Hello,

Our teams watch over remote sites and make scientific surveys, and they need a surveillance quadcopter of their own: an electric drone with four rotors and a small zoom day camera that sends live pictures. We expect to need 60 a year.

It should fly for 45 minutes with its camera alone, and it must also lift 2.5 kg of our instruments. These hang from clamps made for two parallel 10 mm rods at 155 mm centres. One person carries the craft, so without instruments it may weigh 13 kg at most, ready to fly. Our take-off platforms allow 1.8 m from blade tip to blade tip, measured diagonally.

On the road it has to fit a space of 950 x 950 x 700 mm with its propellers on. One person must be able to pack and unpack it without tools or loose parts, and change the battery without tools.

The camera must hold a steady picture, look from straight down to 20° above the horizon, and turn 120° to either side. The view ahead and below must be clear. We fly in dry weather only. The craft lands itself on firm, level ground at up to 0.5 m/s, fully loaded, and must take that without damage.

Connecting the battery must never start the motors. The pilot must be able to stop them from the ground even if the autopilot has failed.

A small sheet-metal and machining shop will build it. It can't cut or lay up carbon or glass fibre, and at this volume there will be no purpose-made moulds or press dies.

Please let us know what you propose.

Kind regards

# The design

**1. Weight and load cases**

I set a budget of 10 kg ready to fly. Without fibre composites the frame becomes aluminium, and my estimate rises to 11.35 kg with cables. That breaks my budget but not the brief's 13 kg. With 2.5 kg of instruments it is 13.85 kg, or 136 N. Two cases size the frame: 70 N of thrust at each motor on a full pack, and a loaded landing at about 5 g.

**2. Rotors close to what the platform allows**

Hover power falls as the propeller grows. Four 21 inch (533 mm) propellers sweep 0.89 m², so 111 N needs 111^1.5 / √(2 × 1.225 × 0.89) ≈ 790 W in theory. I allow 1,370 W from the battery.

- 18 inch propellers would need about 1,370 × 21/18 = 1,600 W, and four fifths of the battery's 1,110 Wh would last 33 minutes instead of 39.
- 24 inch propellers with the same 240 mm between neighbours would span 1.81 m, which is too much.

The 21 inch set spans 1.62 m. Each propeller sits directly on a flat outrunner with two ball bearings on a 6 mm shaft. Loaded hover takes 0.85 N m of the motor's rated 1.05 N m. The 29 A limit gives 29 × 0.06 = 1.74 N m, and full speed needs 1.5 N m. I estimate 62 N a rotor at 44.4 V, which is 4 × 62 / 136 = 1.8 times the loaded weight.

**3. Arms that fold down**

Spread, the craft is about 1.3 m square, so the arms must fold or come off. Plug-in arms are loose parts. Folded up, an arm reaches about 0.9 m above the floor. So they fold down by 80°. With the propellers turned across the arms, neighbouring blades stay about 50 mm apart and the motor mounts 15 mm above the floor.

- **Stop.** Thrust turns each arm about its pin with 70 N × 0.392 m = 27 N m, and presses its milled root against the fork's back wall. At 25 mm above the pin that is about 1.1 kN, metal on metal. The latch carries no thrust.
- **Latch.** It only keeps the arm from drooping. At 5 g it holds (5 × 2.0 − 2.4) N m / 0.04 m ≈ 190 N. It opens with one finger against a coil spring.
- **Friction.** Disc springs press two nylon washers on the root with 1,080 N. I estimate 2.4 N m of friction against the 2.0 N m that a spread arm weighs, so an unlatched arm shouldn't drop. That assumes a friction coefficient of 0.24 and has to be measured.
- **Tube.** 25 x 1 mm in 6061-T6. Where it leaves the root it sees 70 N × 330 mm / 435 mm³ = 53 MPa.

**4. Two thin plates for a hub**

A single 2 mm plate, 52 mm wide at an arm, would see 28 N m / 35 mm³ = 800 MPa. Two such plates 42 mm apart take the same moment as a push and a pull of about 670 N each. Forks and leg blocks, milled from 6061, tie them together, and dowels limit any slip at the lower plate.

**5. Skids that are the landing spring**

Feet on the arms would fold away with them, so two T-legs carry the hub. The skids are 16 x 1 mm tube in 7075-T6, resting on rubber caps about 434 mm apart. Taken as a plain beam, each has a stiffness of 48EI/L³ = 56 N/mm. The tee at the foot of the leg clears the ground by 6 mm, so the pair takes ½ × 112 × 6² = 2.0 J before it grounds. A loaded landing at 0.5 m/s brings 1.7 J. Stress beside the tee is then about 200 MPa, well under half the yield strength of 7075.

**6. Battery and instruments on the same rods**

The rods that the brief asks for also carry the battery tray and the gimbal, so the heavy things hang close to the instruments. They are 10 x 1.5 mm tube in 7075-T6. With about 8 kg on the pair, a 5 g landing puts 200 N on each between hangers 256 mm apart: at worst 200 × 256 / 4 / 75 mm³ = 170 MPa, a third of the yield strength. The tray's brims are cut away in the middle to leave the rods free for instrument clamps. The pack slides in from the rear and is held by three straps. It has 12 cells in series and five abreast: 44.4 V × 25 Ah = 1,110 Wh.

**7. A camera on three direct-drive axes**

Two axes would leave the horizon tilting, so there are three. Each has a 0.1 N m motor with a hollow shaft for the thin leads. The thicker video lead hangs outside in a loop, from the camera to the transmitter on a leg. The moving masses are kept near their axes: 0.4 kg that hangs 10 mm off needs 0.04 N m. Four rubber balls isolate the gimbal, and two slack bolts catch it if a ball tears.

**8. A canopy without a mould**

A one-piece shell formed from sheet needs a mould. Sixteen flat-cut ASA panels, bent hot along straight lines and cemented together, don't. The plastic lets the aerial inside work, and openings in the slope let warm air out.

**9. Power, cables and two ways to stop**

Four controllers at 29 A and 2 A for the electronics make 118 A. The pack gives 120 A, its fuse is 125 A, and the main plug is rated at 150 A. Arm cables run inside the tubes and cross the fold above the pin, in a channel between the two faces of the stop, where they can't be pinched.

The four motor signals pass a gate that opens only when the arming button and the receiver's kill contact have both been set. Either one stops the motors whatever the autopilot commands. A broken lead leaves its side as it was, so the craft flies on rather than falls, but the pilot then can't stop it through that lead.

- **Power-up.** Both sides start unset, but a latching button left in would set its side again at once. With the kill contact left set too, only the autopilot would hold the motors. So a second latch on each side, which also starts unset, lets a contact count only after it has been released.
- **Dips.** A dip in the gate's supply would stop the motors in flight, but a supply that lasts too long would keep the old settings until the battery is plugged in again. I allow the gate 2 mA, from both 5 V supplies through diodes. A 220 µF capacitor with 2.2 kΩ across it then takes 0.10 to 0.22 s to fall from 4.7 V to 3 V, where all latches are cleared. Capacitor and resistor aren't in the model yet.
- **Receiver.** Fed through the autopilot, it would fail with the autopilot's 5 V while the motors might still run. So it gets its 5 V from both supplies on the supply board, through diodes and a 0.5 A fuse of its own. Two more cores in the kill contact's lead carry it. If that lead breaks, the pilot may lose the receiver too, and only the telemetry radio still reaches the autopilot.

**10. Making it at 60 a year**

- Flat plates: 6061 sheet, laser-cut and anodised. Outlines and lightening holes come in the same cut.
- Tray, gimbal links and canopy brackets: 5052, which bends without cracking, with inside radii of at least the sheet's thickness.
- Forks, roots, mounts, tees, hangers and clamps: milled from 6061 blocks.
- Arms, legs, skids and rods: sawn tube with few holes or none.
- Leg sockets, gimbal housing and camera case: nylon powder printing, for shapes that would take many set-ups to mill.
- Bought: motors, propellers, controllers, battery, radios, autopilot, camera block, gimbal motors, connectors, most rubber parts and fasteners. A board maker supplies the two circuit boards.

**11. Assembly and service**

1. Build the legs: skid and upright are bonded into the tee.
2. Build the arms. Push the leads in through the fork and plug them in before the motor plate closes the controller's bay.
3. Build the gimbal, threading its leads inward through the shafts. Join gimbal, tray and hangers on the rods.
4. Fit legs, arms, distribution board and rods to the lower plate.
5. Add the upper plate, latches, supply board and autopilot deck.
6. Fit canopy, battery and propellers last.

Four screws release the canopy, and four the cover of each controller. The gimbal's cable has an in-line plug.

**12. Check against the brief**

- 45 minutes: 93% of 1,110 Wh at 1,370 W gives 45 minutes, with almost nothing left. With a fifth in reserve it is 39. Both times are to be tested. An empty pack means a fall, so I set the autopilot to land the craft with that fifth left, which misses the 45 minutes. A sixth cell abreast adds 0.9 kg, which raises hover power too, and brings only 0.8 × 1,332 Wh / 1,530 W = 42, so I ask the buyer whether 39 will do. If not, 23 inch propellers with that larger pack are the next step. They would span 1.75 m and bring at most 42 × 23/21 = 46 minutes, but motors, arms, fold and legs have to be worked out for them.
- 2.5 kg of instruments on 10 mm rods at 155 mm: the weight is met by calculation, with about 29 minutes in the air and a fifth left. They must hang near the centre of gravity and clear of the gimbal's swing. There the tray reaches 81 mm below the rods' axes, so I ask the buyer whether the instruments fit round it. If not, the tray must move.
- 13 kg: 11.35 kg by estimate, to be weighed.
- 1.8 m over the tips: met, 1.62 m.
- 950 x 950 x 700 mm packed: met, about 825 x 825 x 617 mm with propellers.
- Packing and battery change without tools: met, except that the blades aren't secured yet. Each propeller has to be turned by hand before its arm folds, and only the motor's magnets hold it there on the road. Each arm still needs a captive strap for its blades.
- Camera: the axes allow 90° down, 30° up and 150° to either side. Whether the video lead follows that far without dragging on the motors or hanging into the picture is to be tested. Legs and skids enter the picture when it looks sideways, and the front propellers can when it looks up. If they show at 20°, the gimbal must hang lower or further forward. Live pictures go out through a transmitter that draws 5 W, whose range is to be tested and whose licence I have to settle with the buyer. Steadiness, and the clear view ahead and below at the widest zoom, are to be tested.
- Landing at 0.5 m/s: to be tested. By calculation the skids take it while the rotors still carry the weight and both skids touch together; legs and sockets aren't worked out, which must be done before release. A harder landing grounds the tees and calls for an inspection.
- Dry weather: met. The motors are open, so rain stays excluded.
- Safe connection: to be tested with the propellers off. After power-up the gate stays shut until button and kill contact have each been seen released and then set. The test includes pulling the plug and pushing it back at once, because the speed controllers' capacitors may hold up the 5 V for longer than the gate's own does. If so, unplugging must clear the latches through a contact of its own.
- Stop from the ground: provided against wrong commands from the autopilot and against a loss of its 5 V, because receiver and gate work without it. To be tested with the propellers off. A broken kill lead still takes this stop away. That stays open until the gate has a second kill contact with a separate lead that feeds the receiver too.
- No moulds or dies, no fibre work: met. The propellers are bought, and the glass-fibre circuit boards come from a board maker.

One more risk is the arms' first bending mode. I estimate it near 40 Hz, below the 67 Hz of hover, so the rotors pass through it as they spin up. The mode has to be measured, and the idle speed in flight set above it, at 40 Hz above 2,400 rpm.

Nothing for a longer flight is in the model that follows, and the buyer's answer on flying time holds up its release.

design.py (build123d, millimetres) builds the pieces and their assembly, and ends with product, the parts list, where each made piece names the folder of its shop programs. Its other words: bodies: what moves as one, the first standing still; joins: how the copies of a body hold; joints: a tree, each at 0 in the pose drawn; stops: copies that meet at the end of a range; springs: their two ends; cables: drawn only; order: each copy with the way it comes from, and how far; show: about six seconds of the product at work; carries: the load of its use; yearly: how many are made in a year; spec: the ratings, loads, sizes and flows of such a product; drives: what moves each axis; tools: tool points with their payload; balances: it walks, flies, swims or balances. Part 1 of 4:

FILE: design.py
"""Surveillance quadcopter with folding arms, T-legs, a faceted canopy and a three-axis camera gimbal. +X is forward."""

import functools
import math

from build123d import *


X, Y, Z = (1, 0, 0), (0, 1, 0), (0, 0, 1)
BACK, RIGHT, BELOW = (-1, 0, 0), (0, -1, 0), (0, 0, -1)

# Screws, dowels and sockets
M3, M3_CORE, M3_CLEAR, M4_CLEAR = 3, 2.5, 3.4, 4.5
TAP_DEPTH, TAP_LEAD = 10, 2  # full thread, and the drilled hole beyond it
INSERT_D, INSERT_L = 4, 4  # heat-set insert M3
DOWEL_D, DOWEL_L, DOWEL_SEAT, DOWEL_CLEAR = 3, 8, 2.98, 3.2  # ISO 8734, pressed into a block and sliding in the plate
PORT_W, PORT_H, PORT_L, PORT_WALL = 8, 4, 4, 0.8  # keyed sockets of the bought units
COAX_PLUG_D = 4  # MMCX, which passes an aerial's bulkhead hole
WASHER_T, M6_WASHER_T = 0.8, 1.6  # ISO 7093 M3 and ISO 7089 M4; ISO 7089 M6
EDGE, MOUTH = 0.4, 0.8  # edge break and lead-in; the lead-in of a slot

# Hub
PLATE_T = 2
LOWER_Z, HUB_GAP = 436, 40
FLOOR_Z = LOWER_Z + PLATE_T
UPPER_Z = FLOOR_Z + HUB_GAP
TOP_Z = UPPER_Z + PLATE_T
ARM_ANGLES = (45, 135, 225, 315)
ARM_LOBE, ARM_LOBE_W = 197, 52
SIDE_LOBE, SIDE_LOBE_W = 179, 84
SCALLOP_AT, SCALLOP_R = (152, 58), 25
HUB_WINDOW = [(64, -18, 8), (120, -46, 8), (120, 46, 8), (64, 18, 8)]
HUB_EYE_R = 44
LOWER_WINDOW, LOWER_EYE_X, LOWER_EYE_R = [(50, -9, 6), (104, -25, 8), (128, -14, 8), (128, 14, 8), (104, 25, 8), (50, 9, 6)], 13, 24
SPACER_D, DOWEL_DEPTH = 6, DOWEL_L - PLATE_T
GROMMET_AT, GROMMET_LIP = 105, 2
GROMMET_SIZES = {"Grommet": (12, 8, 16), "Wide grommet": (16, 12, 21), "Feed grommet": (20, 15, 25)}  # hole, bore and flange: each passes its lead's plug
BUTTON_AT, BUTTON_D, BUTTON_HEAD, BUTTON_DEPTH, BUTTON_TRAVEL = (164, -36), 12, (14, 1.5), 23, 1.5  # 12 mm arming button
ARMING_LEAD_D, ARMING_CLIP_SCREW = 4, 10  # a clip on the lower plate grips the button's lead
NOSE_GROMMET_X = 164
FEED_WAY, SENSE_WAY, COAX_WAY = (-80, -45), (42, 72), (-38, 72)  # grommets in the upper plate
VIDEO_WAY, TELEMETRY_WAY = (-52, -108), (53, 105)  # grommets in both plates
CONTROL_AERIAL_AT, TELEMETRY_AERIAL_AT = (-58, 138), (58, 138)  # they hang from the lower plate, which is their ground plane
CONTROL_AERIAL_L, TELEMETRY_AERIAL_L, SMA_D, SMA_HOLE, SMA_STUD, SMA_NUT_H = 65, 170, 6.35, 6.5, 8, 2  # SMA bulkhead, 1/4-36
CORD_CLIP_AT, CORD_CLIP_ANGLE, CORD_CLIP_SCREW, CORD_CLIP_W, CORD_CLIP_T, CORD_D = (130, 62), 141, 11, 10, 1.2, 6  # grips the gimbal's cable
LEG_BLOCK_RIM, LEG_BLOCK_WALL = 5, 2.5  # carries a leg's moment into both plates
LEG_DOWELS = [(-17.5, 1.5), (17.5, 33.5)]  # both in the lower plate, the first in the upper one too

# Folding arm root
FOLD_R, FOLD_Z, FOLD_ANGLE = 160, 446, 80  # so far down, neighbouring blade tips stay 50 mm apart
DIHEDRAL = 5
FOLD_DROP = 13  # pin below the tube's axis, so that the leads pass over it
FOLD_PIN_D, FOLD_PLAY = 6, 0.05
PIN_HEAD_D, PIN_PROUD = 10, 1  # the head slides in its cheek, and its shoulder presses on a friction washer
PIN_FLANGE_D, PIN_FLANGE_T, PIN_FLAT_PLAY = 20, 2.5, 0.1  # a flat of the flange lies on the lower plate, so that pin and nut don't turn with the arm
PIN_L, PIN_THREAD = 54, 10  # from the shoulder, with M6 on its end; the plain shank pilots the whole stack of discs
FRICTION_D, FRICTION_BORE, FRICTION_T = 12, 6.4, 1.6  # glass-filled nylon washers M6: 2.4 N m under 1080 N, and a spread arm weighs 2 N m
DISC_D, DISC_BORE, DISC_T, DISC_FREE = 12.5, 6.2, 0.7, 1  # DIN 2093 A 12.5
DISC_PAIRS, DISC_FITTED = 3, 0.82  # nested pairs in series: 1080 N with the lock nut half a turn past snug, whatever the washers' thickness or wear
FORK_BACK, FORK_FRONT, FORK_W, FORK_GAP, FORK_CORNER = -14, 26, 47, 32.6, 0.5
HEEL = 8  # from the pin to the fork's back wall
FORK_SCREWS, FORK_DOWELS = [(x, y) for x in (-9, 20) for y in (-20, 20)], [(11, -20), (11, 20)]
CABLE_BORE = 16
FORK_RECESS_D = 24
ROOT_W, ROOT_TOP, ROOT_FRONT, ROOT_END, ROOT_D = 32, 15.5, 22, 62, 30
RELIEF_W, RELIEF_D, RELIEF_AT = 14, 40, (-14, 14)  # the leads lie in this channel, between the two lands of the flight stop
KEEL_W, KEEL_Z, KEEL_BLEND = 16, -23.5, 7.5
KEEL_SCREWS, KEEL_SCREW_Z = (38, 54), -19.3
SLIT_W, SLIT_SAW_D, SLIT_END = 1.5, 40, (42, -31)
LUG_W, LUG_BACK, LUG_TOP, LUG_BLEND = 10, 16, 29.5, 7.5
INDEX_X, INDEX_HOLE, INDEX_L, INDEX_DOG = 16, 2.2, 4, (2, 1)  # ISO 4028 set screw that keeps the motor upright
TUBE_D, TUBE_WALL, TUBE_PLAY = 25, 1, 0.2
ROOT_SHOULDER, LINER_FLANGE, LINER_L, LINER_BORE = 8, 2, 15.5, 12.6
TUBE_START, TUBE_L = ROOT_SHOULDER + LINER_FLANGE, 330

# Arm latch
LATCH_R, LATCH_Z, LATCH_LIFT = 146, 486, 12
LATCH_W, LATCH_HOLE, LATCH_PLAY = 10, 3.1, 0.1
LATCH_RESERVE = 0.2  # between the latch and its seat, so that the spring wedges the tooth home on the lug
SEAT_T, SEAT_FOOT, SEAT_BACK, SEAT_FRONT = 2, 3, -21, 11
EAR_L, EAR_SPAN, EAR_H, EAR_CORNER = 10, 20, 10.5, 1
SPRING_X, SPRING_D, SPRING_WIRE, SPRING_COILS, SPRING_FREE, SPRING_POCKET = -11, 6, 0.8, 7, 17, 6.4  # 16 N as fitted, 3.8 N at the finger
SPRING_FOOT, TAIL_Z, SPRING_HEAD = 1, 6, 7.5  # its foot above the plate; the tail and its pocket above the latch pin
SPRING_FITTED = LATCH_Z + SPRING_HEAD - TOP_Z - SPRING_FOOT

# Motor mount, from the motor's axis
MOTOR_X = 392
MOUNT_TOP, MOUNT_BOTTOM, MOUNT_WALL, MOUNT_CHAMFER, MOUNT_W = 3, -13, 2, 1.5, 59
SLEEVE_BACK, SLEEVE_FRONT, SLEEVE_W, SLEEVE_H, SLEEVE_GAP, CAP_WALL = -88, -40, 43, 31, 1, 3
SLEEVE_SIDE = [(SLEEVE_W / 2, SLEEVE_GAP / 2, 0), (SLEEVE_W / 2, 3.5, 2), (6, SLEEVE_H / 2, 3)]
TUBE_END, LEAD_WAY_D = TUBE_START + TUBE_L - MOTOR_X, 18
MOUNT_SIDE = [(TUBE_END, 22.5, 0), (-46, 22.5, 10), (-34, 25.5, 10), (-6, MOUNT_W / 2, 40), (18, MOUNT_W / 2, 40), (34, 26, 20), (54, 16, 6)]
BAY_SIDE = [(-37, 10, 8), (-22, 25, 8), (-6, MOUNT_W / 2 - MOUNT_WALL, 38), (18, MOUNT_W / 2 - MOUNT_WALL, 38), (33.5, 24, 18), (43, 19.5, 8)]
MOTOR_PLATE_SIDE = [(-39, 23.5, 4), (-6, 29, 40), (18, 29, 40), (34, 25.5, 20), (53, 15.5, 5)]
CAP_BOLTS, BOLT_SEAT, BOLT_SEAT_D = [(x, y) for x in (-80, -60) for y in (-17.5, 17.5)], 4, 7
PLATE_BOLTS, PLATE_THREAD = [(-32, -19.5), (-32, 19.5), (48, -11), (48, 11)], 8
MOUNT_INDEX_X = -70
ESC_X, ESC_SIZE, ESC_FINS, ESC_SCREWS, ESC_WINDOW = 6, (52, 26, 9), (32, 20, 6), (-22, 22), (36, 22, 3.2)
ESC_Z = MOUNT_BOTTOM + MOUNT_WALL
XT30_NOSE, XT30_GRIP, XT30_PITCH = (10.2, 5.2), 8, 5  # the controller's supply plug, which passes fork grommet and liner
PHASE_Z, PHASE_PITCH, PHASE_NOTCH = -4, 4.5, 3  # the motor's leads are laid into their hole through the notch, with their plug on
LAMP_X, LAMP_D, LAMP_HOLE = -49, 12, 6  # the hole passes the lamp's plug

# Outrunner 6210 and propeller
MOTOR_D, STATOR_D, STATOR_H, SLOTS, POLES, SPOKES = 68, 62, 10, 24, 28, 6
MOTOR_FOOT_D, MOTOR_FOOT_H, MOTOR_H, MOTOR_EYE_D = 32, 4, 28, 14  # foot: four M3 on a 32 mm circle
SHAFT_D, BEARING_D, BEARING_W, BEARING_Z = 6, 13, 5, (1.5, 14)  # two 686 bearings
PILOT_D, PROP_SCREWS = 4, [(-6, 0), (6, 0)]  # propeller seat: 4 mm pilot, two M3 at 12 mm
PROP_HUB_D, PROP_HUB_H, PROP_WASHER_D = 24, 6, 22
BLADE = [(9, 7, 7, 5), (24, 9, 9, 5), (42, 9, 12, 4.8), (60, 13, 21, 4.6), (78, 18, 29, 4.4), (96, 19.5, 31, 4.2), (120, 19, 29.5, 3.9), (150, 17, 27, 3.4), (180, 15, 24.5, 2.9),
         (210, 13, 22, 2.4), (235, 11, 20, 2), (252, 8.5, 18.5, 1.7), (261, 3, 17.5, 1.3), (266.5, -7, 17, 0.8)]  # radius, leading edge ahead, trailing edge behind, thickness
PROP_PITCH, ROOT_TWIST = 178, 0.33  # 7 inch, which gives 62 N at 6000 rpm and 1.5 N m; degrees that the root twists in a millimetre
PROP_ANGLES = (66, -25, 72, 17)

# Landing gear
TRACK, SPLAY = 530, 12
SKID_D, SKID_L = 16, 490
SKID_CAP_D, SKID_CAP_L, SKID_CAP_END, SKID_CAP_GRIP = 30, 34, 4, 0.8
SKID_Z = SKID_CAP_D / 2
LEG_START, LEG_L = 9.5, 410
LEG_REACH = (LOWER_Z - SKID_Z) / math.cos(math.radians(SPLAY))  # along the leg, from the skid to the hub
PRINT_PLAY = 0.4
TEE_L, TEE_H, TEE_SOCKET_D, TEE_LEDGE, TEE_GRIP, TEE_BOLT_Z = 32, 34, 30, -2, 29, 20
TEE_R, TEE_FLANK, TEE_BLEND = 9, 52, 20  # its underside hugs the skid: the skids bend 6 mm before it grounds, which takes 2.1 J, a loaded touchdown at 0.55 m/s and 5 g
BOND_GAP = 0.1  # on the diameter, for the epoxy round leg and skid
SOCKET_W, SOCKET_L, SOCKET_FLANGE, SOCKET_RIB_X, SOCKET_RIB_T = 34, 68, 8, 13, 3
SOCKET_BOLTS = (374.5, 404.5)  # along the leg, from the skid
SOCKET_SCREWS = [(x, y) for x in (-23, 23) for y in (3, 32)]
RADIO_X, RADIO_Z, RADIO_SIZE, RADIO_SCREWS = -39.5, -53, (41, 14, 23), (-12, 12)
RADIO_EAR_Y, RADIO_EAR_T = 4, 4
FEED_PLUG_AT, FEED_PLUG_WAY, FEED_PLUG_D, FEED_PLUG_L, FEED_NUT_L = (-96, -185, 413), (-0.8, -0.3, -0.55), 7, 20, 8  # in the transmitter's lead

# Payload rods and battery
ROD_D, ROD_Y, ROD_Z, ROD_BACK, ROD_L = 10, 77.5, 378, -215, 355  # 155 mm between rods, as payload mounts have it
ROD_WALL = 1.5
ROD_BORE, CLAMP_T, CLAMP_SLIT = ROD_D + 0.03, 8, 2
HANGER_X, HANGER_SCREWS, HANGER_PINCH = 128, (-7.5, 7.5), -13.5
HANGER_H = LOWER_Z - ROD_Z
HANGER_SIDE = [(6, -18, 2), (6, -9, 5), (9, -3, 8), (9, 39, 10), (11, 45, 10), (11, HANGER_H, 0)]  # slim where the battery passes
HANGER_WINDOW = (26, 32, 10)  # height of its middle, length, width
CLAMP_H, CLAMP_SCREW = 16, 9.5
CLAMP_OUTLINE = [(-8, -CLAMP_H / 2, 1), (14, -CLAMP_H / 2, 1), (14, CLAMP_H / 2, 2), (-8, CLAMP_H / 2, 7)]
RAIL_Z, RAIL_Y, RAIL_EDGE = ROD_Z - CLAMP_H / 2, ROD_Y + CLAMP_SCREW, 93
BATTERY_X, BATTERY_SIZE = -32, (144, 128, 110)
TRAY_L, TRAY_W, TRAY_Z, TRAY_T, TRAY_BEND, TRAY_CLAMPS = 132, 140, 297, 1.5, 1.5, (-55, 55)  # 4.5 mm a side between pack and walls, 3 mm inside the straps
TRAY_LIP_W, TRAY_LIP_H, RAMP_L, RAMP_ANGLE = 80, 40, 12, 30  # the pack goes in by the ramp at the open rear, up to the lip
BATTERY_HANDLE, BATTERY_HANDLE_Z = (18, 90, 20), 55  # webbing loop on the pack's rear face
BRIM_NOTCH = (80, 6)  # leaves the rods free for a payload's clamps
TRAY_WINDOW, TRAY_WINDOWS = (44, 40), (-32, 32)  # in the floor
WALL_WINDOW_Z = 35  # the same windows in the walls
PAD_T, PAD_SIZE = 2, (130, 30)
BATTERY_Z = TRAY_Z + TRAY_T + PAD_T
PAD_Y, STRAPS, STRAP_W, STRAP_T = 38, (-28, 28), 20, 1.5
STRAP_SLOT_W, STRAP_SLOT_Y, STRAP_SLOT_Z = STRAP_W + 2, 60, 9  # two straps go round the pack crosswise and stay in the tray
GIRTH_Z = 29  # a third, through the front windows, draws a longer or shorter pack up to the lip
INLET_X, INLET_SIZE, INLET_SCREWS, INLET_POLES, INLET_PLUG_L = -146, (15, 34), (-23, 23), 9, 20  # QS8 panel socket

FACETS, CANOPY_R, CANOPY_Z = 16, 149, 483
PANEL_T, PANEL_BEND, PANEL_SEAM = 1.5, 1.5, 0.3
BAND_H, SLOPE_H, SLOPE, LIP = 76, 44, 36, 10
SLOPE_RUN = SLOPE_H / math.tan(math.radians(SLOPE))
CROWN_D, CROWN_T = 176, 1.5
WINDOW = [(35, -20, 1), (69, -14.5, 1), (69, 14.5, 1), (35, 20, 1)]  # up the slope, and across
VENT_HOLES, VENT_SLOTS, VENT_SLOT_W = [(18, 21.5, 4), (6.5, 24, 1.6)], [(6.5, 26), (30, 22)], 1.6  # up the slope, across and diameter; up the slope and length
ARM_NOTCH, NOSE_NOTCH = (50, 18), (40, 33)
KEY_AT = (CANOPY_R, 13)  # a post in the nose notch: the canopy, which carries the compass, seats one way only
RING_Z, RING_T, RING_BORE, TAB_W, TAB_PLAY = 17.5, 2, 276, 20, 0.3
CANOPY_SCREW_Z, CANOPY_SCREW_HOLE, CANOPY_SCREW_ANGLES = 9, 4, (67.5, 157.5, 247.5, 337.5)
BRACKET_AT, BRACKET_W, BRACKET_FOOT, BRACKET_T, CLINCH_HOLE = 135, 14, 6, 1.5, 4.2
GNSS_ANGLE, GNSS_AT, GNSS_Z, GNSS_D, GNSS_H = 337.5, (-41, -8), 123, 50, 11
PEDESTAL_BORE = 10  # passes the receiver's plug

# Boards and avionics
BOARD_T, POST_H = 1.6, 10
BOARD_HOLE = 3.2
PDB_W, PDB_CORNER, PDB_POSTS = 104, 22, [(-12, -43), (-12, 43), (44, 0), (-18, 0)]
PDB_INLET_X, PDB_INLET_Y, PDB_AUX, PDB_SENSE = -42, 5.5, (8, -42), (8, 43)
XT60_AT, XT60_SIZE, XT60_PITCH, XT60_HOLE, PLUG_GRIP = 42, (16, 15.5, 8.4), 7.2, 2.7, 0.02
WIRE_HOLE = 4.4  # for 8 AWG
SUPPLY_SIZE, SUPPLY_POSTS = (116, 104), [(x, y) for x in (-50, 50) for y in (-45, 45)]
SUPPLY_PLUGS = {"battery": (-51, -14), "5V A": (50, 28), "gimbal": (48.5, 6), "data": (50, -5), "5V B": (50, -16),
                "video": (-24, -45), "motors": (0, -45), "kill": (-24, 45), "arming": (24, 45)}
SIGNAL_PLUGS = [(38, 45), (-38, 45), (-38, -45), (38, -45)]  # one for each arm
DECK_SIZE, DECK_POSTS = (150, 120), [(x, y) for x in (-64, 64) for y in (-50, 50)]
DECK_Z = TOP_Z + HUB_GAP
BUFFER_D, BUFFER_H, BUFFER_NECK, BUFFERS = 10, 10, 5, [(x, y) for x in (-44, 44) for y in (-26, 26)]  # the autopilot floats at 21 Hz, a third of the rotors' speed in hover
AUTOPILOT_SIZE, AUTOPILOT_FOOT = (76, 44, 20), (100, 64, PLATE_T)
AUTOPILOT_Z = DECK_Z + PLATE_T + BUFFER_H
RECEIVER_AT, RECEIVER_SIZE, WHIP_AT, WHIP_L = (0, 47), (36, 22, 10), (-13, 6), 60

# Gimbal, from the point where its axes cross
GIMBAL_X, GIMBAL_Z, GIMBAL_YAW = 84, 216, -28
GIMBAL_CLAMPS, GIMBAL_PLATE, GIMBAL_EYE_D, GIMBAL_CLIP_X = (-26, 26), (76, 100), 36, 28
BALLS, BALL_D, BALL_H, BALL_NECK, BALL_LIP = [(x, y) for x in (-28, 28) for y in (-40, 40)], 17, 16, 8, 2
RETAINERS, RETAINER_HOLE, RETAINER_SLACK = [(0, -40), (0, 40)], 7, 3  # bolts that touch the damped plate only if a ball tears
HANG_Z = RAIL_Z - 2 * PLATE_T - BALL_H  # underside of the damped plate
HOUSING_D, HOUSING_WALL, HOUSING_FLOOR, HOUSING_SCREW_R = 58, 2, 2.5, 24.5
HOUSING_TURN, KEY_HOLE = -22.5, 6.5  # so turned, the housing's screws lie clear of the cable and come out through the top plate
CONTROLLER_W, CONTROLLER_Z, CONTROLLER_HOLES = 36, 24, 28
CONTROLLER_SOCKET, CONTROLLER_LOOP_R = (5.5, 7.5), 8.5  # the leads rise beside the board and loop down into sockets on top
MOTOR_PLUG, SENSOR_PLUG, ZOOM_PLUG = (4.4, 3), (4, 2.2), (3.2, 2.6)  # the leads' inner plugs, which pass shafts and bushes beside the other leads
UMBILICAL_PLUG_AT, UMBILICAL_PLUG_WAY, UMBILICAL_PLUG_D, UMBILICAL_PLUG_L, UMBILICAL_NUT_L = (144, 0.5, 378.5), (-1, -0.05, -0.2), 11, 20, 16  # the gimbal comes off here
SERVO_D, SERVO_H, SERVO_BORE, SERVO_BASE_PCD, SERVO_ROTOR_PCD = 40, 19, 8, 25, 20
SERVO_SHAFT_D, SERVO_BOSS_D, SERVO_PORT = 10, 14, 35  # its socket stands at this angle
SERVO_STATOR_D, SERVO_STATOR_H = 35, 6
LINK_T, LINK_BEND, LINK_CABLE_HOLE, LINK_BUSH_BORE, LINK_BUSH_D = 2.5, 2.5, 9, 7, 11.6
YAW_LINK_Z, ROLL_LINK_X, YAW_CABLE_Z, ROLL_CABLE_X = 64, -47, 48, -32
STOP_R, STOP_ARC = 26, 39  # yaw stop
YAW_LEAD_ANGLE, YAW_LEAD_Z = -SERVO_PORT, 30  # where the yaw motor's lead leaves the housing
ROLL_RANGE, PITCH_RANGE, OVERTRAVEL = (-40, 40), (-30, 90), 2
ROLL_STOP_L, ROLL_TAIL = 25, 24  # a post on the yaw link meets one edge of the roll link, on its tail or on its arm
ROLL_STOP_R = (SERVO_D + SPACER_D) / 2 / math.cos(math.radians(ROLL_RANGE[1] + OVERTRAVEL))
PITCH_STOP_L, PITCH_STOP_R, PITCH_STOP_ANGLE, PITCH_LUG_D, PITCH_LUG_H = 15, 25, 15, 5, 7  # a post on the roll link meets two lugs on the camera
CAMERA_Y, CAMERA_SIZE, CAMERA_WALL, BEZEL_T = 14, (52, 46, 50), 2, 3
BLOCK_SIZE, BLOCK_X, BLOCK_SCREWS, LENS_D, VIDEO_Y = (34, 32, 36), 1, (-8, 10), 26, 10
BEZEL_SCREWS = [(y, z) for y in (-18, 18) for z in (-20, 20)]
PITCH_LINK_Y = CAMERA_Y - CAMERA_SIZE[1] / 2 - SERVO_H
YAW_LINK_X = ROLL_LINK_X - LINK_T - SERVO_H
HOUSING_Z = GIMBAL_Z + YAW_LINK_Z + LINK_T + SERVO_H
HOUSING_H = HANG_Z - HOUSING_Z

UP = (Align.CENTER, Align.CENTER, Align.MIN)
DOWN = (Align.CENTER, Align.CENTER, Align.MAX)


def turned(x, y, degrees):
    a = math.radians(degrees)
    return x * math.cos(a) - y * math.sin(a), x * math.sin(a) + y * math.cos(a)


def ring_of(radius, count, start=0):
    return [turned(radius, 0, start + k * 360 / count) for k in range(count)]


def both_sides(side):
    """The corners of an outline that is symmetric about X, from those on its +Y side."""
    return [(x, -y, r) for x, y, r in side] + side[::-1]


def rounded(corners):
    """A sketch through corners (x, y, radius)."""
    with BuildSketch() as shape:
        Polygon(*[corner[:2] for corner in corners], align=None)
        for x, y, radius in corners:
            if radius:
                fillet(shape.vertices().sort_by_distance((x, y))[0], radius)
    return shape.sketch


def bent(middle, thickness, radius):
    """The section of a sheet that is bent along its middle line."""
    with BuildSketch() as section:
        with BuildLine():
            FilletPolyline(*middle, radius=radius + thickness / 2)
        trace(line_width=thickness)
    return section.sketch


def facing(x, y, z, way):
    """A place whose Z axis points the given way."""
    return Location(Plane((x, y, z), z_dir=way))


def bore(d, depth):
    Cylinder(d / 2, depth, align=DOWN, mode=Mode.SUBTRACT)


def tapped(depth=TAP_DEPTH):
    bore(M3, depth)
    bore(M3_CORE, depth + TAP_LEAD)


def lead_in(d, size=EDGE):
    Cone(d / 2, d / 2 + size, size, align=DOWN, mode=Mode.SUBTRACT)


def dowel_seat():
    bore(DOWEL_SEAT, DOWEL_DEPTH)
    lead_in(DOWEL_SEAT)


def port_at(x, y, z, way):
    """The place of a socket that faces the given way, with its long side level."""
    return Location(Plane((x, y, z), x_dir=Y if way in (Z, BELOW) else (-way[1], way[0], 0), z_dir=way))


def port(width=PORT_W, height=PORT_H):
    """A socket's shroud on the face at hand, with a key slot in one long side."""
    with Locations((0, 0, PORT_L)):
        Box(width + 2 * PORT_WALL, height + 2 * PORT_WALL, PORT_L + PORT_WALL, align=DOWN)
        Box(width, height, PORT_L, align=DOWN, mode=Mode.SUBTRACT)
        with Locations((0, height / 2)):
            Box(width / 3, 3 * PORT_WALL, PORT_L, align=DOWN, mode=Mode.SUBTRACT)


def coax_port():
    with Locations((0, 0, PORT_L)):
        Cylinder(COAX_PLUG_D / 2 + PORT_WALL, PORT_L + PORT_WALL, align=DOWN)
        bore(COAX_PLUG_D, PORT_L)


# ---------------------------------------------------------------- hub

LEG_Y = TRACK / 2 - (LOWER_Z - SKID_Z) * math.tan(math.radians(SPLAY))
FORK_HOLES = [turned(FOLD_R + x, y, a) for a in ARM_ANGLES for x, y in FORK_SCREWS]
LEG_HOLES = [turned(x, y - LEG_Y, a) for a in (0, 180) for x, y in SOCKET_SCREWS]
BRACKET_HOLES = [turned(BRACKET_AT, 0, a) for a in CANOPY_SCREW_ANGLES]
LOWER_GROMMETS = {"Grommet": [VIDEO_WAY], "Wide grommet": [TELEMETRY_WAY]}
GROMMETS = {"Grommet": [*[turned(GROMMET_AT, 0, a) for a in ARM_ANGLES], COAX_WAY, VIDEO_WAY], "Wide grommet": [(NOSE_GROMMET_X, 0), SENSE_WAY, TELEMETRY_WAY], "Feed grommet": [FEED_WAY]}
ARMING_CLIP_AT = (BUTTON_AT[0], BUTTON_AT[1] / 2)
CORD_CLIP_HOLE = tuple(a + b for a, b in zip(CORD_CLIP_AT, turned(CORD_CLIP_SCREW, 0, CORD_CLIP_ANGLE)))
HANGERS = [(x, side) for side in (-1, 1) for x in (-HANGER_X, HANGER_X)]
HANGER_HOLES = [(x, side * ROD_Y + y) for x, side in HANGERS for y in HANGER_SCREWS]
FORK_DOWEL_HOLES = [turned(FOLD_R + x, y, a) for a in ARM_ANGLES for x, y in FORK_DOWELS]
LEG_DOWEL_HOLES = [turned(x, y - LEG_Y, a) for a in (0, 180) for x, y in LEG_DOWELS]
HANGER_DOWEL_HOLES = [(x, side * ROD_Y) for x, side in HANGERS]


def hub_outline():
    """What both hub plates share: eight lobes, four windows, and the screws of forks, leg blocks and spacers."""
    side = [(*turned(SIDE_LOBE, SIDE_LOBE_W / 2, -45), 6), (SCALLOP_AT[0], -SCALLOP_AT[1], SCALLOP_R), (ARM_LOBE, -ARM_LOBE_W / 2, 5)]
    quarter = side + [(x, -y, r) for x, y, r in side[::-1]]
    with BuildSketch() as plate:
        add(rounded([(*turned(x, y, a), r) for a in ARM_ANGLES for x, y, r in quarter]))
        with PolarLocations(0, 4):
            add(rounded(HUB_WINDOW), mode=Mode.SUBTRACT)
        with Locations(*FORK_HOLES, *LEG_HOLES, *BRACKET_HOLES):
            Circle(M3_CLEAR / 2, mode=Mode.SUBTRACT)
    return plate.sketch


def grommet_holes(grommets):
    with BuildSketch() as holes:
        for kind, ways in grommets.items():
            with Locations(*ways):
                Circle(GROMMET_SIZES[kind][0] / 2)
    return holes.sketch


def make_lower_plate():
    with BuildPart() as plate:
        with BuildSketch():
            add(hub_outline())
            with PolarLocations(FOLD_R - HEEL, 4, ARM_ANGLES[0]):  # the arms fold down through these
                Rectangle(60, ROOT_W + 1, align=(Align.MIN, Align.CENTER), mode=Mode.SUBTRACT)
            with Locations(*HANGER_HOLES, *PDB_POSTS, *[(INLET_X, y) for y in INLET_SCREWS]):
                Circle(M3_CLEAR / 2, mode=Mode.SUBTRACT)
            with Locations(*FORK_DOWEL_HOLES, *LEG_DOWEL_HOLES, *HANGER_DOWEL_HOLES):
                Circle(DOWEL_CLEAR / 2, mode=Mode.SUBTRACT)
            add(grommet_holes(LOWER_GROMMETS), mode=Mode.SUBTRACT)
            with Locations((ARMING_CLIP_AT[0] - ARMING_CLIP_SCREW, ARMING_CLIP_AT[1])):
                Circle(M4_CLEAR / 2, mode=Mode.SUBTRACT)
            with Locations(CONTROL_AERIAL_AT, TELEMETRY_AERIAL_AT):
                Circle(SMA_HOLE / 2, mode=Mode.SUBTRACT)
            with Locations((INLET_X, 0)):
                RectangleRounded(INLET_SIZE[0] + 0.5, INLET_SIZE[1] + 0.5, 1, mode=Mode.SUBTRACT)
            with PolarLocations(0, 4, ARM_ANGLES[0]):
                add(rounded(LOWER_WINDOW), mode=Mode.SUBTRACT)
            with Locations((LOWER_EYE_X, 0)):
                Circle(LOWER_EYE_R, mode=Mode.SUBTRACT)
        extrude(amount=PLATE_T)
    return plate.part


def make_upper_plate():
    with BuildPart() as plate:
        with BuildSketch():
            add(hub_outline())
            with PolarLocations(ARM_LOBE, 4, ARM_ANGLES[0]):  # for the lugs that the latches hold
                RectangleRounded(58, LUG_W + 1, 2, mode=Mode.SUBTRACT)
            add(grommet_holes(GROMMETS), mode=Mode.SUBTRACT)
            with Locations(*DECK_POSTS, *SUPPLY_POSTS, KEY_AT):
                Circle(M3_CLEAR / 2, mode=Mode.SUBTRACT)
            with Locations(*LEG_DOWEL_HOLES[::2]):
                Circle(DOWEL_CLEAR / 2, mode=Mode.SUBTRACT)
            with Locations(CORD_CLIP_HOLE):
                Circle(M4_CLEAR / 2, mode=Mode.SUBTRACT)
            with Locations(BUTTON_AT):
                Circle(BUTTON_D / 2 + 0.1, mode=Mode.SUBTRACT)
            Circle(HUB_EYE_R, mode=Mode.SUBTRACT)
        extrude(amount=PLATE_T)
    return plate.part


LEG_BLOCK_MIDDLE = tuple((a + b) / 2 for a, b in zip(SOCKET_SCREWS[0], SOCKET_SCREWS[-1]))
LEG_BLOCK_SIZE = tuple(b - a + 2 * LEG_BLOCK_RIM for a, b in zip(SOCKET_SCREWS[0], SOCKET_SCREWS[-1]))
LEG_BLOCK_POCKET = (LEG_BLOCK_SIZE[0] - 2 * LEG_BLOCK_RIM, LEG_BLOCK_SIZE[1] - 2 * LEG_BLOCK_WALL)


def make_leg_block():
    with BuildPart() as block:
        with BuildSketch():
            with Locations(LEG_BLOCK_MIDDLE):
                RectangleRounded(*LEG_BLOCK_SIZE, LEG_BLOCK_RIM)
                SlotOverall(*LEG_BLOCK_POCKET, mode=Mode.SUBTRACT)
        extrude(amount=HUB_GAP)
        with Locations(*[facing(x, y, z, (0, 0, way)) for x, y in SOCKET_SCREWS for z, way in ((HUB_GAP, 1), (0, -1))]):
            tapped()
        with Locations(*[facing(x, y, 0, BELOW) for x, y in LEG_DOWELS], (*LEG_DOWELS[0], HUB_GAP)):
            dowel_seat()
    return block.part


# ---------------------------------------------------------------- folding arm

FORK_PIN_Z = FOLD_Z - FLOOR_Z


def make_fork():
    with BuildPart() as fork:
        with BuildSketch(Plane.YZ.offset(FORK_BACK)):
            with Locations((0, HUB_GAP / 2)):
                RectangleRounded(FORK_W, HUB_GAP, FORK_CORNER)
        extrude(amount=FORK_FRONT - FORK_BACK)
        with Locations((-HEEL, 0, 0)):
            Box(FORK_FRONT + HEEL, FORK_GAP, HUB_GAP, align=(Align.MIN, Align.CENTER, Align.MIN), mode=Mode.SUBTRACT)
        chamfer(fork.edges().filter_by(Axis.Z).group_by(Axis.X)[-1].sort_by(Axis.Y)[1:3], MOUTH)
        with Locations(facing(FORK_BACK, 0, HUB_GAP / 2, (-1, 0, 0))):
            bore(CABLE_BORE, -FORK_BACK)
        with Locations(facing(FORK_BACK + PLATE_T, 0, HUB_GAP / 2, (-1, 0, 0))):  # leaves a web for the grommet
            bore(FORK_RECESS_D, -FORK_BACK)
        with Locations(facing(0, FORK_W / 2, FORK_PIN_Z, (0, 1, 0))):
            bore(FOLD_PIN_D, FORK_W)
            bore(PIN_HEAD_D, FORK_W / 2)
            lead_in(PIN_HEAD_D)
        with Locations(*[facing(x, y, z, (0, 0, way)) for x, y in FORK_SCREWS for z, way in ((HUB_GAP, 1), (0, -1))]):
            tapped()
        with Locations(*[facing(x, y, 0, BELOW) for x, y in FORK_DOWELS]):
            dowel_seat()
    return fork.part


def on_arm(out, up):
    """A point given level from the fold pin, along and above the rising tube's axis."""
    x, z = turned(out, up, -DIHEDRAL)
    return x, z - FOLD_DROP


RISE = math.tan(math.radians(DIHEDRAL))
CORNER_X, CORNER_Z = on_arm(-HEEL, -HEEL * math.tan(math.radians(FOLD_ANGLE / 2)))  # between the faces that stop the arm spread and folded
CHIN_Z = CORNER_Z - (ROOT_FRONT - CORNER_X) * math.tan(math.radians(90 - FOLD_ANGLE + DIHEDRAL))
FRICTION_FLOORS = {1: ROOT_W / 2 - FRICTION_T, -1: FORK_GAP / 2 - FRICTION_T}  # the washers' pockets: one lies flush, the other bears on its cheek
ROOT_OUTLINE = [(ROOT_FRONT, CHIN_Z, 0), (ROOT_FRONT, LUG_TOP, 2), (LUG_BACK, LUG_TOP, 1.5),
                (LUG_BACK - 2, ROOT_TOP, LUG_BLEND), (CORNER_X + (ROOT_TOP - CORNER_Z) * RISE, ROOT_TOP, 3), (CORNER_X, CORNER_Z, 10)]


def sleeve_outline():
    with BuildSketch() as section:
        Circle(ROOT_D / 2)
        add(rounded([(-KEEL_W / 2, 0, 0), (-KEEL_W / 2, KEEL_Z, 2), (KEEL_W / 2, KEEL_Z, 2), (KEEL_W / 2, 0, 0)]))
        fillet(section.vertices().filter_by_position(Axis.Y, -ROOT_D / 2, -ROOT_D / 4), KEEL_BLEND)
    return section.sketch


def lead_relief():
    with BuildSketch(Plane.XZ) as channel:
        with Locations(RELIEF_AT):
            Circle(RELIEF_D / 2)
    return channel.sketch


def make_arm_root():
    with BuildPart() as root:
        with BuildSketch(Plane.XZ):
            add(rounded(ROOT_OUTLINE))
        extrude(amount=ROOT_W / 2, both=True)
        with Locations((0, (ROOT_W + LUG_W) / 2, ROOT_TOP), (0, -(ROOT_W + LUG_W) / 2, ROOT_TOP)):
            Box(2 * ROOT_END, ROOT_W, LUG_TOP, align=UP, mode=Mode.SUBTRACT)
        with BuildSketch(Plane.YZ.offset(ROOT_FRONT)):
            add(sleeve_outline())
        extrude(amount=ROOT_END - ROOT_FRONT)
        with Locations(facing(ROOT_END, 0, 0, (1, 0, 0))):
            bore(TUBE_D + TUBE_PLAY, ROOT_END - ROOT_SHOULDER)
            bore(CABLE_BORE, 2 * ROOT_END)
            lead_in(TUBE_D + TUBE_PLAY)
        extrude(lead_relief(), amount=RELIEF_W / 2, both=True, mode=Mode.SUBTRACT)
        with BuildSketch(Plane.XZ):
            SlotCenterPoint((ROOT_END, SLIT_END[1]), SLIT_END, SLIT_SAW_D)
        extrude(amount=SLIT_W / 2, both=True, mode=Mode.SUBTRACT)
        with Locations(*[facing(x, KEEL_W / 2, KEEL_SCREW_Z, (0, 1, 0)) for x in KEEL_SCREWS]):
            bore(M3_CLEAR, KEEL_W / 2)
            bore(M3, KEEL_W)
        with Locations(*[facing(0, side * (floor + FRICTION_T), -FOLD_DROP, (0, side, 0)) for side, floor in FRICTION_FLOORS.items()]):
            bore(FRICTION_D, FRICTION_T)
        with Locations(facing(0, FRICTION_FLOORS[1], -FOLD_DROP, Y)):
            bore(FOLD_PIN_D, ROOT_W)
            lead_in(FOLD_PIN_D)
        with Locations(facing(INDEX_X, ROOT_W / 2, 0, (0, 1, 0))):
            bore(M3, ROOT_W / 4)
    return root.part


def make_root_liner():
    """A trough that keeps the leads off the root's edge as the arm folds. Its flange lies between the tube and the root's shoulder."""
    inside, outside, rim = LINER_BORE / 2, (CABLE_BORE - PRINT_PLAY) / 2, (TUBE_D + TUBE_PLAY - PRINT_PLAY) / 2
    back, front = ROOT_SHOULDER - LINER_L, TUBE_START
    with BuildPart() as liner:
        with BuildSketch():
            add(rounded([(back, inside, 1), (back, outside, 0.3), (ROOT_SHOULDER, outside, 0), (ROOT_SHOULDER, rim, 0), (front, rim, 0), (front, inside, 1)]))
        revolve(axis=Axis.X)
        extrude(lead_relief(), amount=CABLE_BORE, both=True, mode=Mode.SUBTRACT)
    return liner.part


PIN_HEAD_H, PIN_FLATS = (FORK_W - ROOT_W) / 2 + PIN_PROUD, 2 * (FORK_PIN_Z - PIN_FLAT_PLAY)


def make_fold_pin():
    with BuildPart() as pin:
        Cylinder((FOLD_PIN_D - FOLD_PLAY) / 2, PIN_L, align=DOWN)
        with Locations((0, 0, -PIN_L)):
            Cylinder(FOLD_PIN_D / 2, PIN_THREAD, align=UP)
        chamfer(pin.edges().sort_by(Axis.Z)[0], 2 * EDGE)
        Cylinder((PIN_HEAD_D - FOLD_PLAY) / 2, PIN_HEAD_H, align=UP)
        with BuildSketch(Plane.XY.offset(PIN_HEAD_H)):
            Circle(PIN_FLANGE_D / 2)
            Rectangle(PIN_FLANGE_D, PIN_FLATS, mode=Mode.INTERSECT)
        extrude(amount=PIN_FLANGE_T)
    return pin.part


def hook_face(up):
    """Where the latch's tooth stands, from its pin, at a height above that pin: on the lug's sloping face."""
    return FOLD_R - LATCH_R + ROOT_FRONT / math.cos(math.radians(DIHEDRAL)) - (LATCH_Z + up - FOLD_Z) * RISE


LATCH_REST = TOP_Z + SEAT_T + LATCH_RESERVE - LATCH_Z
LATCH_OUTLINE = [(-19, 0, 0), (-16.5, 0, 0), (-16.5, TAIL_Z, 1.6), (-5.5, TAIL_Z, 1.6), (-4.5, -3.3, 3), (10, LATCH_REST, 0), (20, -2, 1),
                 (23, 5.2, 1.6), (hook_face(5.2), 5.2, 1.6), (hook_face(-0.5), -0.5, 0), (36, -0.5, 1), (44, 2, 4), (50, 2, 1.5),
                 (50, 8.5, 2.5), (38, 11.5, 20), (-19, 11.5, 2)]


def make_latch():
    with BuildPart() as latch:
        with BuildSketch(Plane.XZ):
            add(rounded(LATCH_OUTLINE))
            Circle(LATCH_HOLE / 2, mode=Mode.SUBTRACT)
        extrude(amount=LATCH_W / 2, both=True)
        with Locations(facing(0, LATCH_W / 2, 0, Y)):
            lead_in(LATCH_HOLE)
        with Locations(facing(SPRING_X, 0, TAIL_Z, (0, 0, -1))):
            bore(SPRING_POCKET, SPRING_HEAD - TAIL_Z)
    return latch.part


SEAT_OUTLINE = both_sides([(SEAT_BACK, EAR_SPAN / 2, 2), (0, FORK_W / 2, 3), (SEAT_FRONT, FORK_W / 2, 3)])
SEAT_SCREWS = [(FOLD_R + x - LATCH_R, y) for x, y in FORK_SCREWS[:2]]
SEAT_GAP = LATCH_W + 2 * LATCH_PLAY


def make_latch_seat():
    with BuildPart() as seat:
        with BuildSketch():
            add(rounded(SEAT_OUTLINE))
        extrude(amount=SEAT_FOOT)
        with BuildSketch():
            RectangleRounded(EAR_L, EAR_SPAN, EAR_CORNER)
        extrude(amount=EAR_H)
        with Locations((0, 0, SEAT_T)):
            Box(FORK_W, SEAT_GAP, EAR_H, align=UP, mode=Mode.SUBTRACT)
        chamfer(seat.edges().filter_by(Axis.X).group_by(Axis.Z)[-1].sort_by(Axis.Y)[1:3], MOUTH)
        with Locations(*[(x, y, SEAT_FOOT) for x, y in SEAT_SCREWS]):  # their play sets the latch: they are tightened with the tooth home
            bore(M3_CLEAR, SEAT_FOOT)
        with Locations((SPRING_X, 0, SEAT_T)):
            bore(SPRING_POCKET, SEAT_T - SPRING_FOOT)
        with Locations(facing(0, EAR_SPAN / 2, LATCH_Z - TOP_Z, (0, 1, 0))):
            bore(DOWEL_SEAT, EAR_SPAN)
            lead_in(DOWEL_SEAT)
    return seat.part


def make_latch_spring():
    with BuildPart() as spring:
        with BuildSketch():
            Circle(SPRING_D / 2)
            Circle(SPRING_D / 2 - SPRING_WIRE, mode=Mode.SUBTRACT)
        extrude(amount=SPRING_FITTED)
    return spring.part


def tube(d, length, holes=(), wall=TUBE_WALL):
    """A tube along X. Holes: (x, the way that they face, diameter, through both walls)."""
    with BuildPart() as piece:
        with BuildSketch(Plane.YZ):
            Circle(d / 2)
            Circle(d / 2 - wall, mode=Mode.SUBTRACT)
        extrude(amount=length)
        for x, way, size, through in holes:
            with Locations(facing(x, way[1] * d / 2, way[2] * d / 2, way)):
                bore(size, d if through else d / 2)
    return piece.part


ARM_TUBE_HOLES = [(INDEX_X - TUBE_START, (0, 1, 0), INDEX_HOLE, False), (MOTOR_X + MOUNT_INDEX_X - TUBE_START, (0, 0, -1), INDEX_HOLE, False)]


def make_arm_tube():
    return tube(TUBE_D, TUBE_L, ARM_TUBE_HOLES)


def clamp_half(side, seat=True):
    """The section of the split tube clamp below (-1) or above (1) the tube's axis."""
    with BuildSketch() as section:
        add(rounded([(way * y, side * z, r) for way in (1, -1) for y, z, r in SLEEVE_SIDE[::way]]))
        if seat:
            Circle((TUBE_D + TUBE_PLAY) / 2, mode=Mode.SUBTRACT)
    return section.sketch


def make_motor_mount():
    """The pod under the motor, which is the speed controller's heat sink too, and the lower half of the tube clamp."""
    with BuildPart() as mount:
        with BuildSketch(Plane.XY.offset(MOUNT_BOTTOM)):
            add(rounded(both_sides(MOUNT_SIDE)))
        extrude(amount=MOUNT_TOP - MOUNT_BOTTOM)
        chamfer(mount.faces().sort_by(Axis.Z)[0].edges().sort_by(Axis.X)[1:], MOUNT_CHAMFER)
        with Locations((SLEEVE_FRONT + SLEEVE_GAP / 2, 0, -SLEEVE_GAP / 2)):  # room for the cap
            Box(SLEEVE_H, MOUNT_W, SLEEVE_H, align=(Align.MAX, Align.CENTER, Align.MIN), mode=Mode.SUBTRACT)
        with BuildSketch(Plane.YZ.offset(SLEEVE_BACK)):
            add(clamp_half(-1))
        extrude(amount=TUBE_END - SLEEVE_BACK)
        with BuildSketch(Plane.XY.offset(ESC_Z)):  # the controller's bay
            add(rounded(both_sides(BAY_SIDE)))
        extrude(amount=SLEEVE_H, mode=Mode.SUBTRACT)
        with BuildSketch(Plane.YZ.offset(TUBE_END)):  # the leads' way from the tube
            SlotCenterPoint((0, MOUNT_TOP), (0, 0), LEAD_WAY_D)
        extrude(amount=BAY_SIDE[0][0] - TUBE_END + MOUNT_WALL, mode=Mode.SUBTRACT)
        with BuildSketch(Plane.XY.offset(MOUNT_BOTTOM)):
            with Locations((ESC_X, 0)):  # its fins stand out into the air
                RectangleRounded(*ESC_WINDOW)
            with Locations(*[(ESC_X + x, 0) for x in ESC_SCREWS]):
                Circle(M3_CLEAR / 2)
        extrude(amount=MOUNT_WALL, mode=Mode.SUBTRACT)
        with Locations(facing(ESC_X, MOUNT_W / 2, PHASE_Z, Y)):  # the motor's leads leave here
            bore(LINK_CABLE_HOLE, 2 * MOUNT_WALL)
        with Locations((ESC_X, MOUNT_W / 2, PHASE_Z)):
            Box(PHASE_NOTCH, 4 * MOUNT_WALL, MOUNT_TOP - PHASE_Z, align=UP, mode=Mode.SUBTRACT)
        with Locations(*[(x, y, MOUNT_TOP) for x, y in PLATE_BOLTS]):
            tapped(PLATE_THREAD)
        with Locations(*CAP_BOLTS, (MOUNT_INDEX_X, 0)):
            bore(M3, SLEEVE_H / 2)
    return mount.part


def make_mount_cap():
    with BuildPart() as cap:
        with BuildSketch(Plane.YZ.offset(SLEEVE_BACK)):
            add(clamp_half(1, seat=False))
        extrude(amount=SLEEVE_FRONT - SLEEVE_BACK)
        with Locations(facing(SLEEVE_BACK, 0, 0, BACK)):
            bore(TUBE_D + TUBE_PLAY, SLEEVE_FRONT - SLEEVE_BACK - CAP_WALL)
        with Locations(*[(x, y, BOLT_SEAT) for x, y in CAP_BOLTS]):
            bore(M3_CLEAR, BOLT_SEAT)
            Cylinder(BOLT_SEAT_D / 2, SLEEVE_H / 2, align=UP, mode=Mode.SUBTRACT)
        with Locations((LAMP_X, 0, SLEEVE_H / 2)):
            bore(LAMP_HOLE, SLEEVE_H / 4)
    return cap.part


MOTOR_FOOT = ring_of(MOTOR_FOOT_D / 2, 4, 45)


def make_motor_plate():
    with BuildPart() as plate:
        with BuildSketch():
            add(rounded(both_sides(MOTOR_PLATE_SIDE)))
            Circle(MOTOR_EYE_D / 2, mode=Mode.SUBTRACT)
            with Locations(*MOTOR_FOOT, *PLATE_BOLTS):
                Circle(M3_CLEAR / 2, mode=Mode.SUBTRACT)
            with PolarLocations(19, 4):  # cooling air for the windings
                SlotOverall(14, 8, rotation=90, mode=Mode.SUBTRACT)
        extrude(amount=PLATE_T)
    return plate.part


def make_prop_washer():
    with BuildPart() as washer:
        with BuildSketch():
            Circle(PROP_WASHER_D / 2)
            with Locations(*PROP_SCREWS):
                Circle(M3_CLEAR / 2, mode=Mode.SUBTRACT)
        extrude(amount=PLATE_T)
    return washer.part


# ---------------------------------------------------------------- landing gear

SKID_HOLES = [(SKID_L / 2, (0, 1, 0), INDEX_HOLE, False)]
LEG_TUBE_HOLES = [(TEE_BOLT_Z - LEG_START, (0, -1, 0), M3_CLEAR, True), *[(s - LEG_START, (0, -1, 0), M4_CLEAR, True) for s in SOCKET_BOLTS]]
LEAN = Rot(-SPLAY, 0, 0)


def make_skid():
    return tube(SKID_D, SKID_L, SKID_HOLES)


def make_leg():
    return tube(TUBE_D, LEG_L, LEG_TUBE_HOLES)


def tee_section(top):
    """Across the skid, up to a height. Its upright sides are the flats for the bolt and its nut."""
    keel = -TEE_R / math.cos(math.radians(TEE_FLANK))
    side = [(TEE_GRIP / 2, keel + TEE_GRIP / 2 * math.tan(math.radians(TEE_FLANK)), TEE_BLEND), (TEE_GRIP / 2, top, 0)]
    return rounded([(0, keel, TEE_R), *[(way * y, z, r) for way in (1, -1) for y, z, r in side[::way]]])


def make_tee():
    with BuildPart() as tee:
        with BuildSketch(Plane.YZ):
            add(tee_section(TEE_H))
        extrude(amount=TEE_L / 2, both=True)
        with BuildSketch(Plane.XY.offset(TEE_LEDGE)):  # round from here up
            Rectangle(2 * TEE_L, 2 * TEE_L)
            Circle(TEE_SOCKET_D / 2, mode=Mode.SUBTRACT)
        extrude(amount=TEE_H - TEE_LEDGE, mode=Mode.SUBTRACT)
        with Locations(facing(TEE_L / 2, 0, 0, X)):
            bore(SKID_D + BOND_GAP, TEE_L)
            lead_in(SKID_D + BOND_GAP)
        with Locations((0, 0, TEE_H)):
            bore(TUBE_D + BOND_GAP, TEE_H - LEG_START)
            lead_in(TUBE_D + BOND_GAP)
        with Locations(facing(0, TEE_GRIP / 2, TEE_BOLT_Z, Y)):
            bore(M3_CLEAR, TEE_GRIP)
        with Locations(facing(0, TEE_GRIP / 2, 0, Y)):
            bore(M3, TEE_GRIP / 2)
    return tee.part

def make_leg_socket():
    inner = SOCKET_SCREWS[1][1] + 7
    with BuildPart() as socket:
        with BuildSketch(Plane(LEAN).offset(-SOCKET_L)):
            RectangleRounded(SOCKET_W, SOCKET_W, 8)
        extrude(amount=SOCKET_L + 10)
        split(bisect_by=Plane.XY, keep=Keep.BOTTOM)
        with BuildSketch():
            add(rounded([(-29, -6, 5), (29, -6, 5), (29, inner, 5), (-29, inner, 5)]))
        extrude(amount=-SOCKET_FLANGE)
        with BuildSketch(Plane.YZ.offset(-SOCKET_RIB_X - SOCKET_RIB_T), Plane.YZ.offset(SOCKET_RIB_X)):  # ribs against the leg's spread
            Polygon((-6, -2), (-6, -62), (-2, -62), (inner - 2, -SOCKET_FLANGE), (inner - 2, -2), align=None)
        extrude(amount=SOCKET_RIB_T)
        with BuildSketch(Plane(LEAN * Plane.XZ.location).offset(-RADIO_EAR_Y)):  # ear for a radio
            with Locations((RADIO_X + 3, RADIO_Z)):
                RectangleRounded(RADIO_SIZE[0] + 8, RADIO_SIZE[2] + 2, 3)
        extrude(amount=-RADIO_EAR_T)
        with Locations(LEAN * facing(0, 0, -SOCKET_L, (0, 0, -1))):
            bore(TUBE_D + PRINT_PLAY, SOCKET_L + LEG_START + LEG_L - LEG_REACH)
            lead_in(TUBE_D + PRINT_PLAY, 0.8)
        with Locations(*[LEAN * facing(0, SOCKET_W / 2, s - LEG_REACH, (0, 1, 0)) for s in SOCKET_BOLTS]):
            bore(M4_CLEAR, SOCKET_W)
        with Locations(*[LEAN * facing(RADIO_X + x, RADIO_EAR_Y, RADIO_Z, (0, -1, 0)) for x in RADIO_SCREWS]):
            bore(M3_CLEAR, RADIO_EAR_T)
        with Locations(*SOCKET_SCREWS):
            bore(M3_CLEAR, SOCKET_FLANGE)
    return socket.part


# ---------------------------------------------------------------- payload rods and battery tray

HANGER_OUTLINE = HANGER_SIDE + [(-x, y, r) for x, y, r in HANGER_SIDE[::-1]]


def make_rod():
    return tube(ROD_D, ROD_L, wall=ROD_WALL)


def make_rod_hanger():
    with BuildPart() as hanger:
        with BuildSketch():
            add(rounded(HANGER_OUTLINE))
            Circle(ROD_BORE / 2, mode=Mode.SUBTRACT)
            Rectangle(CLAMP_SLIT, HANGER_H, align=(Align.CENTER, Align.MAX), mode=Mode.SUBTRACT)
            with Locations((0, HANGER_WINDOW[0])):
                SlotOverall(*HANGER_WINDOW[1:], rotation=90, mode=Mode.SUBTRACT)
        extrude(amount=CLAMP_T / 2, both=True)
        with Locations((0, 0, CLAMP_T / 2)):
            lead_in(ROD_BORE)
        with Locations(*[facing(x, HANGER_H, 0, (0, 1, 0)) for x in HANGER_SCREWS]):
            tapped()
        with Locations(facing(0, HANGER_H, 0, Y)):
            dowel_seat()
        with Locations(facing(HANGER_SIDE[0][0], HANGER_PINCH, 0, (1, 0, 0))):
            bore(M3_CLEAR, HANGER_SIDE[0][0])
            bore(M3, 2 * HANGER_SIDE[0][0])
    return hanger.part


def make_rod_clamp():
    with BuildPart() as clamp:
        with BuildSketch():
            add(rounded(CLAMP_OUTLINE))
            Circle(ROD_BORE / 2, mode=Mode.SUBTRACT)
            Rectangle(CLAMP_H, CLAMP_SLIT, align=(Align.MIN, Align.CENTER), mode=Mode.SUBTRACT)
        extrude(amount=CLAMP_T / 2, both=True)
        with Locations((0, 0, CLAMP_T / 2)):
            lead_in(ROD_BORE)
        with Locations(facing(CLAMP_SCREW, -CLAMP_H / 2, 0, (0, -1, 0))):
            bore(M3_CLEAR, CLAMP_H / 2)
            bore(M3, CLAMP_H)
    return clamp.part


TRAY_WALL_Y, TRAY_BRIM_Z = (TRAY_W - TRAY_T) / 2, RAIL_Z - TRAY_Z - TRAY_T / 2
TRAY_MIDDLE = [(-RAIL_EDGE, TRAY_BRIM_Z), (-TRAY_WALL_Y, TRAY_BRIM_Z), (-TRAY_WALL_Y, TRAY_T / 2),
               (TRAY_WALL_Y, TRAY_T / 2), (TRAY_WALL_Y, TRAY_BRIM_Z), (RAIL_EDGE, TRAY_BRIM_Z)]
TRAY_LIP_X = (BATTERY_SIZE[0] + TRAY_T) / 2
RAMP_RUN, RAMP_FALL = turned(RAMP_L, 0, RAMP_ANGLE)
TRAY_LIP_MIDDLE = [(-TRAY_LIP_X - RAMP_RUN, TRAY_T / 2 - RAMP_FALL), (-TRAY_LIP_X, TRAY_T / 2), (TRAY_LIP_X, TRAY_T / 2), (TRAY_LIP_X, TRAY_LIP_H)]


def tray_windows():
    with BuildSketch() as windows:
        with Locations(*[(x, 0) for x in TRAY_WINDOWS]):
            RectangleRounded(*TRAY_WINDOW, 6)
    return windows.sketch


def make_battery_tray():
    with BuildPart() as tray:
        with BuildSketch(Plane.YZ):
            add(bent(TRAY_MIDDLE, TRAY_T, TRAY_BEND))
        extrude(amount=TRAY_L / 2, both=True)
        with BuildSketch(Plane.XZ):
            add(bent(TRAY_LIP_MIDDLE, TRAY_T, TRAY_BEND))
        extrude(amount=TRAY_LIP_W / 2, both=True)
        with BuildSketch(Plane.XZ):
            with Locations((0, RAIL_Z - TRAY_Z)):
                RectangleRounded(BRIM_NOTCH[0], 2 * BRIM_NOTCH[1], 2)
            with Locations((0, WALL_WINDOW_Z)):
                add(tray_windows())
        extrude(amount=RAIL_EDGE, both=True, mode=Mode.SUBTRACT)
        with Locations(*[(x, side * TRAY_W / 2) for x in STRAPS for side in (-1, 1)]):
            Box(STRAP_SLOT_W, TRAY_W - 2 * STRAP_SLOT_Y, STRAP_SLOT_Z, align=UP, mode=Mode.SUBTRACT)
        with BuildSketch():
            add(tray_windows())
            with Locations(*[(x, y) for x in TRAY_CLAMPS for y in (-RAIL_Y, RAIL_Y)]):
                Circle(M3_CLEAR / 2)
        extrude(amount=RAIL_Z - TRAY_Z, mode=Mode.SUBTRACT)
    return tray.part


def make_battery_pad():
    with BuildPart() as pad:
        with BuildSketch():
            RectangleRounded(*PAD_SIZE, 4)
        extrude(amount=PAD_T)
    return pad.part


# ---------------------------------------------------------------- canopy

FACET = 360 / FACETS
PANEL_MIDDLE = [(0, 0), (0, BAND_H), (-SLOPE_RUN, BAND_H + SLOPE_H), (-SLOPE_RUN - LIP, BAND_H + SLOPE_H)]
SLOPE_PLANE = Plane((0, 0, BAND_H), x_dir=(-SLOPE_RUN, 0, SLOPE_H), z_dir=(SLOPE_H, 0, SLOPE_RUN))
PANELS = {  # what each kind of panel has, and the facets where it stands
    "Plain panel": (dict(), (90, 180, 270)),
    "Nose panel": (dict(notch=NOSE_NOTCH, tab=False), (0,)),
    "Arm panel": (dict(notch=ARM_NOTCH), ARM_ANGLES),
    "Window panel": (dict(window=True), (22.5, 112.5, 202.5, 292.5)),
    "Screwed panel": (dict(window=True, screw=True), CANOPY_SCREW_ANGLES),
}
TAB_SLOT = (TAB_W + TAB_PLAY, RING_T + TAB_PLAY)


def panel_half_width(x):
    return (CANOPY_R + x - PANEL_T / 2) * math.tan(math.radians(FACET / 2)) - PANEL_SEAM / 2


def slope_openings():
    with BuildSketch() as openings:
        add(rounded(WINDOW))
        for up, across, d in VENT_HOLES:
            with Locations((up, -across), (up, across)):
                Circle(d / 2)
        for up, length in VENT_SLOTS:
            with Locations((up, 0)):
                SlotOverall(length, VENT_SLOT_W, rotation=90)
    return openings.sketch


def band_openings(notch=None, tab=True, screw=False):
    with BuildSketch() as openings:
        if notch:
            RectangleRounded(notch[0], 2 * notch[1], 2)
        if tab:
            with Locations((0, RING_Z + RING_T / 2)):
                Rectangle(*TAB_SLOT)
        if screw:
            with Locations((0, CANOPY_SCREW_Z)):
                Circle(CANOPY_SCREW_HOLE / 2)
    return openings.sketch
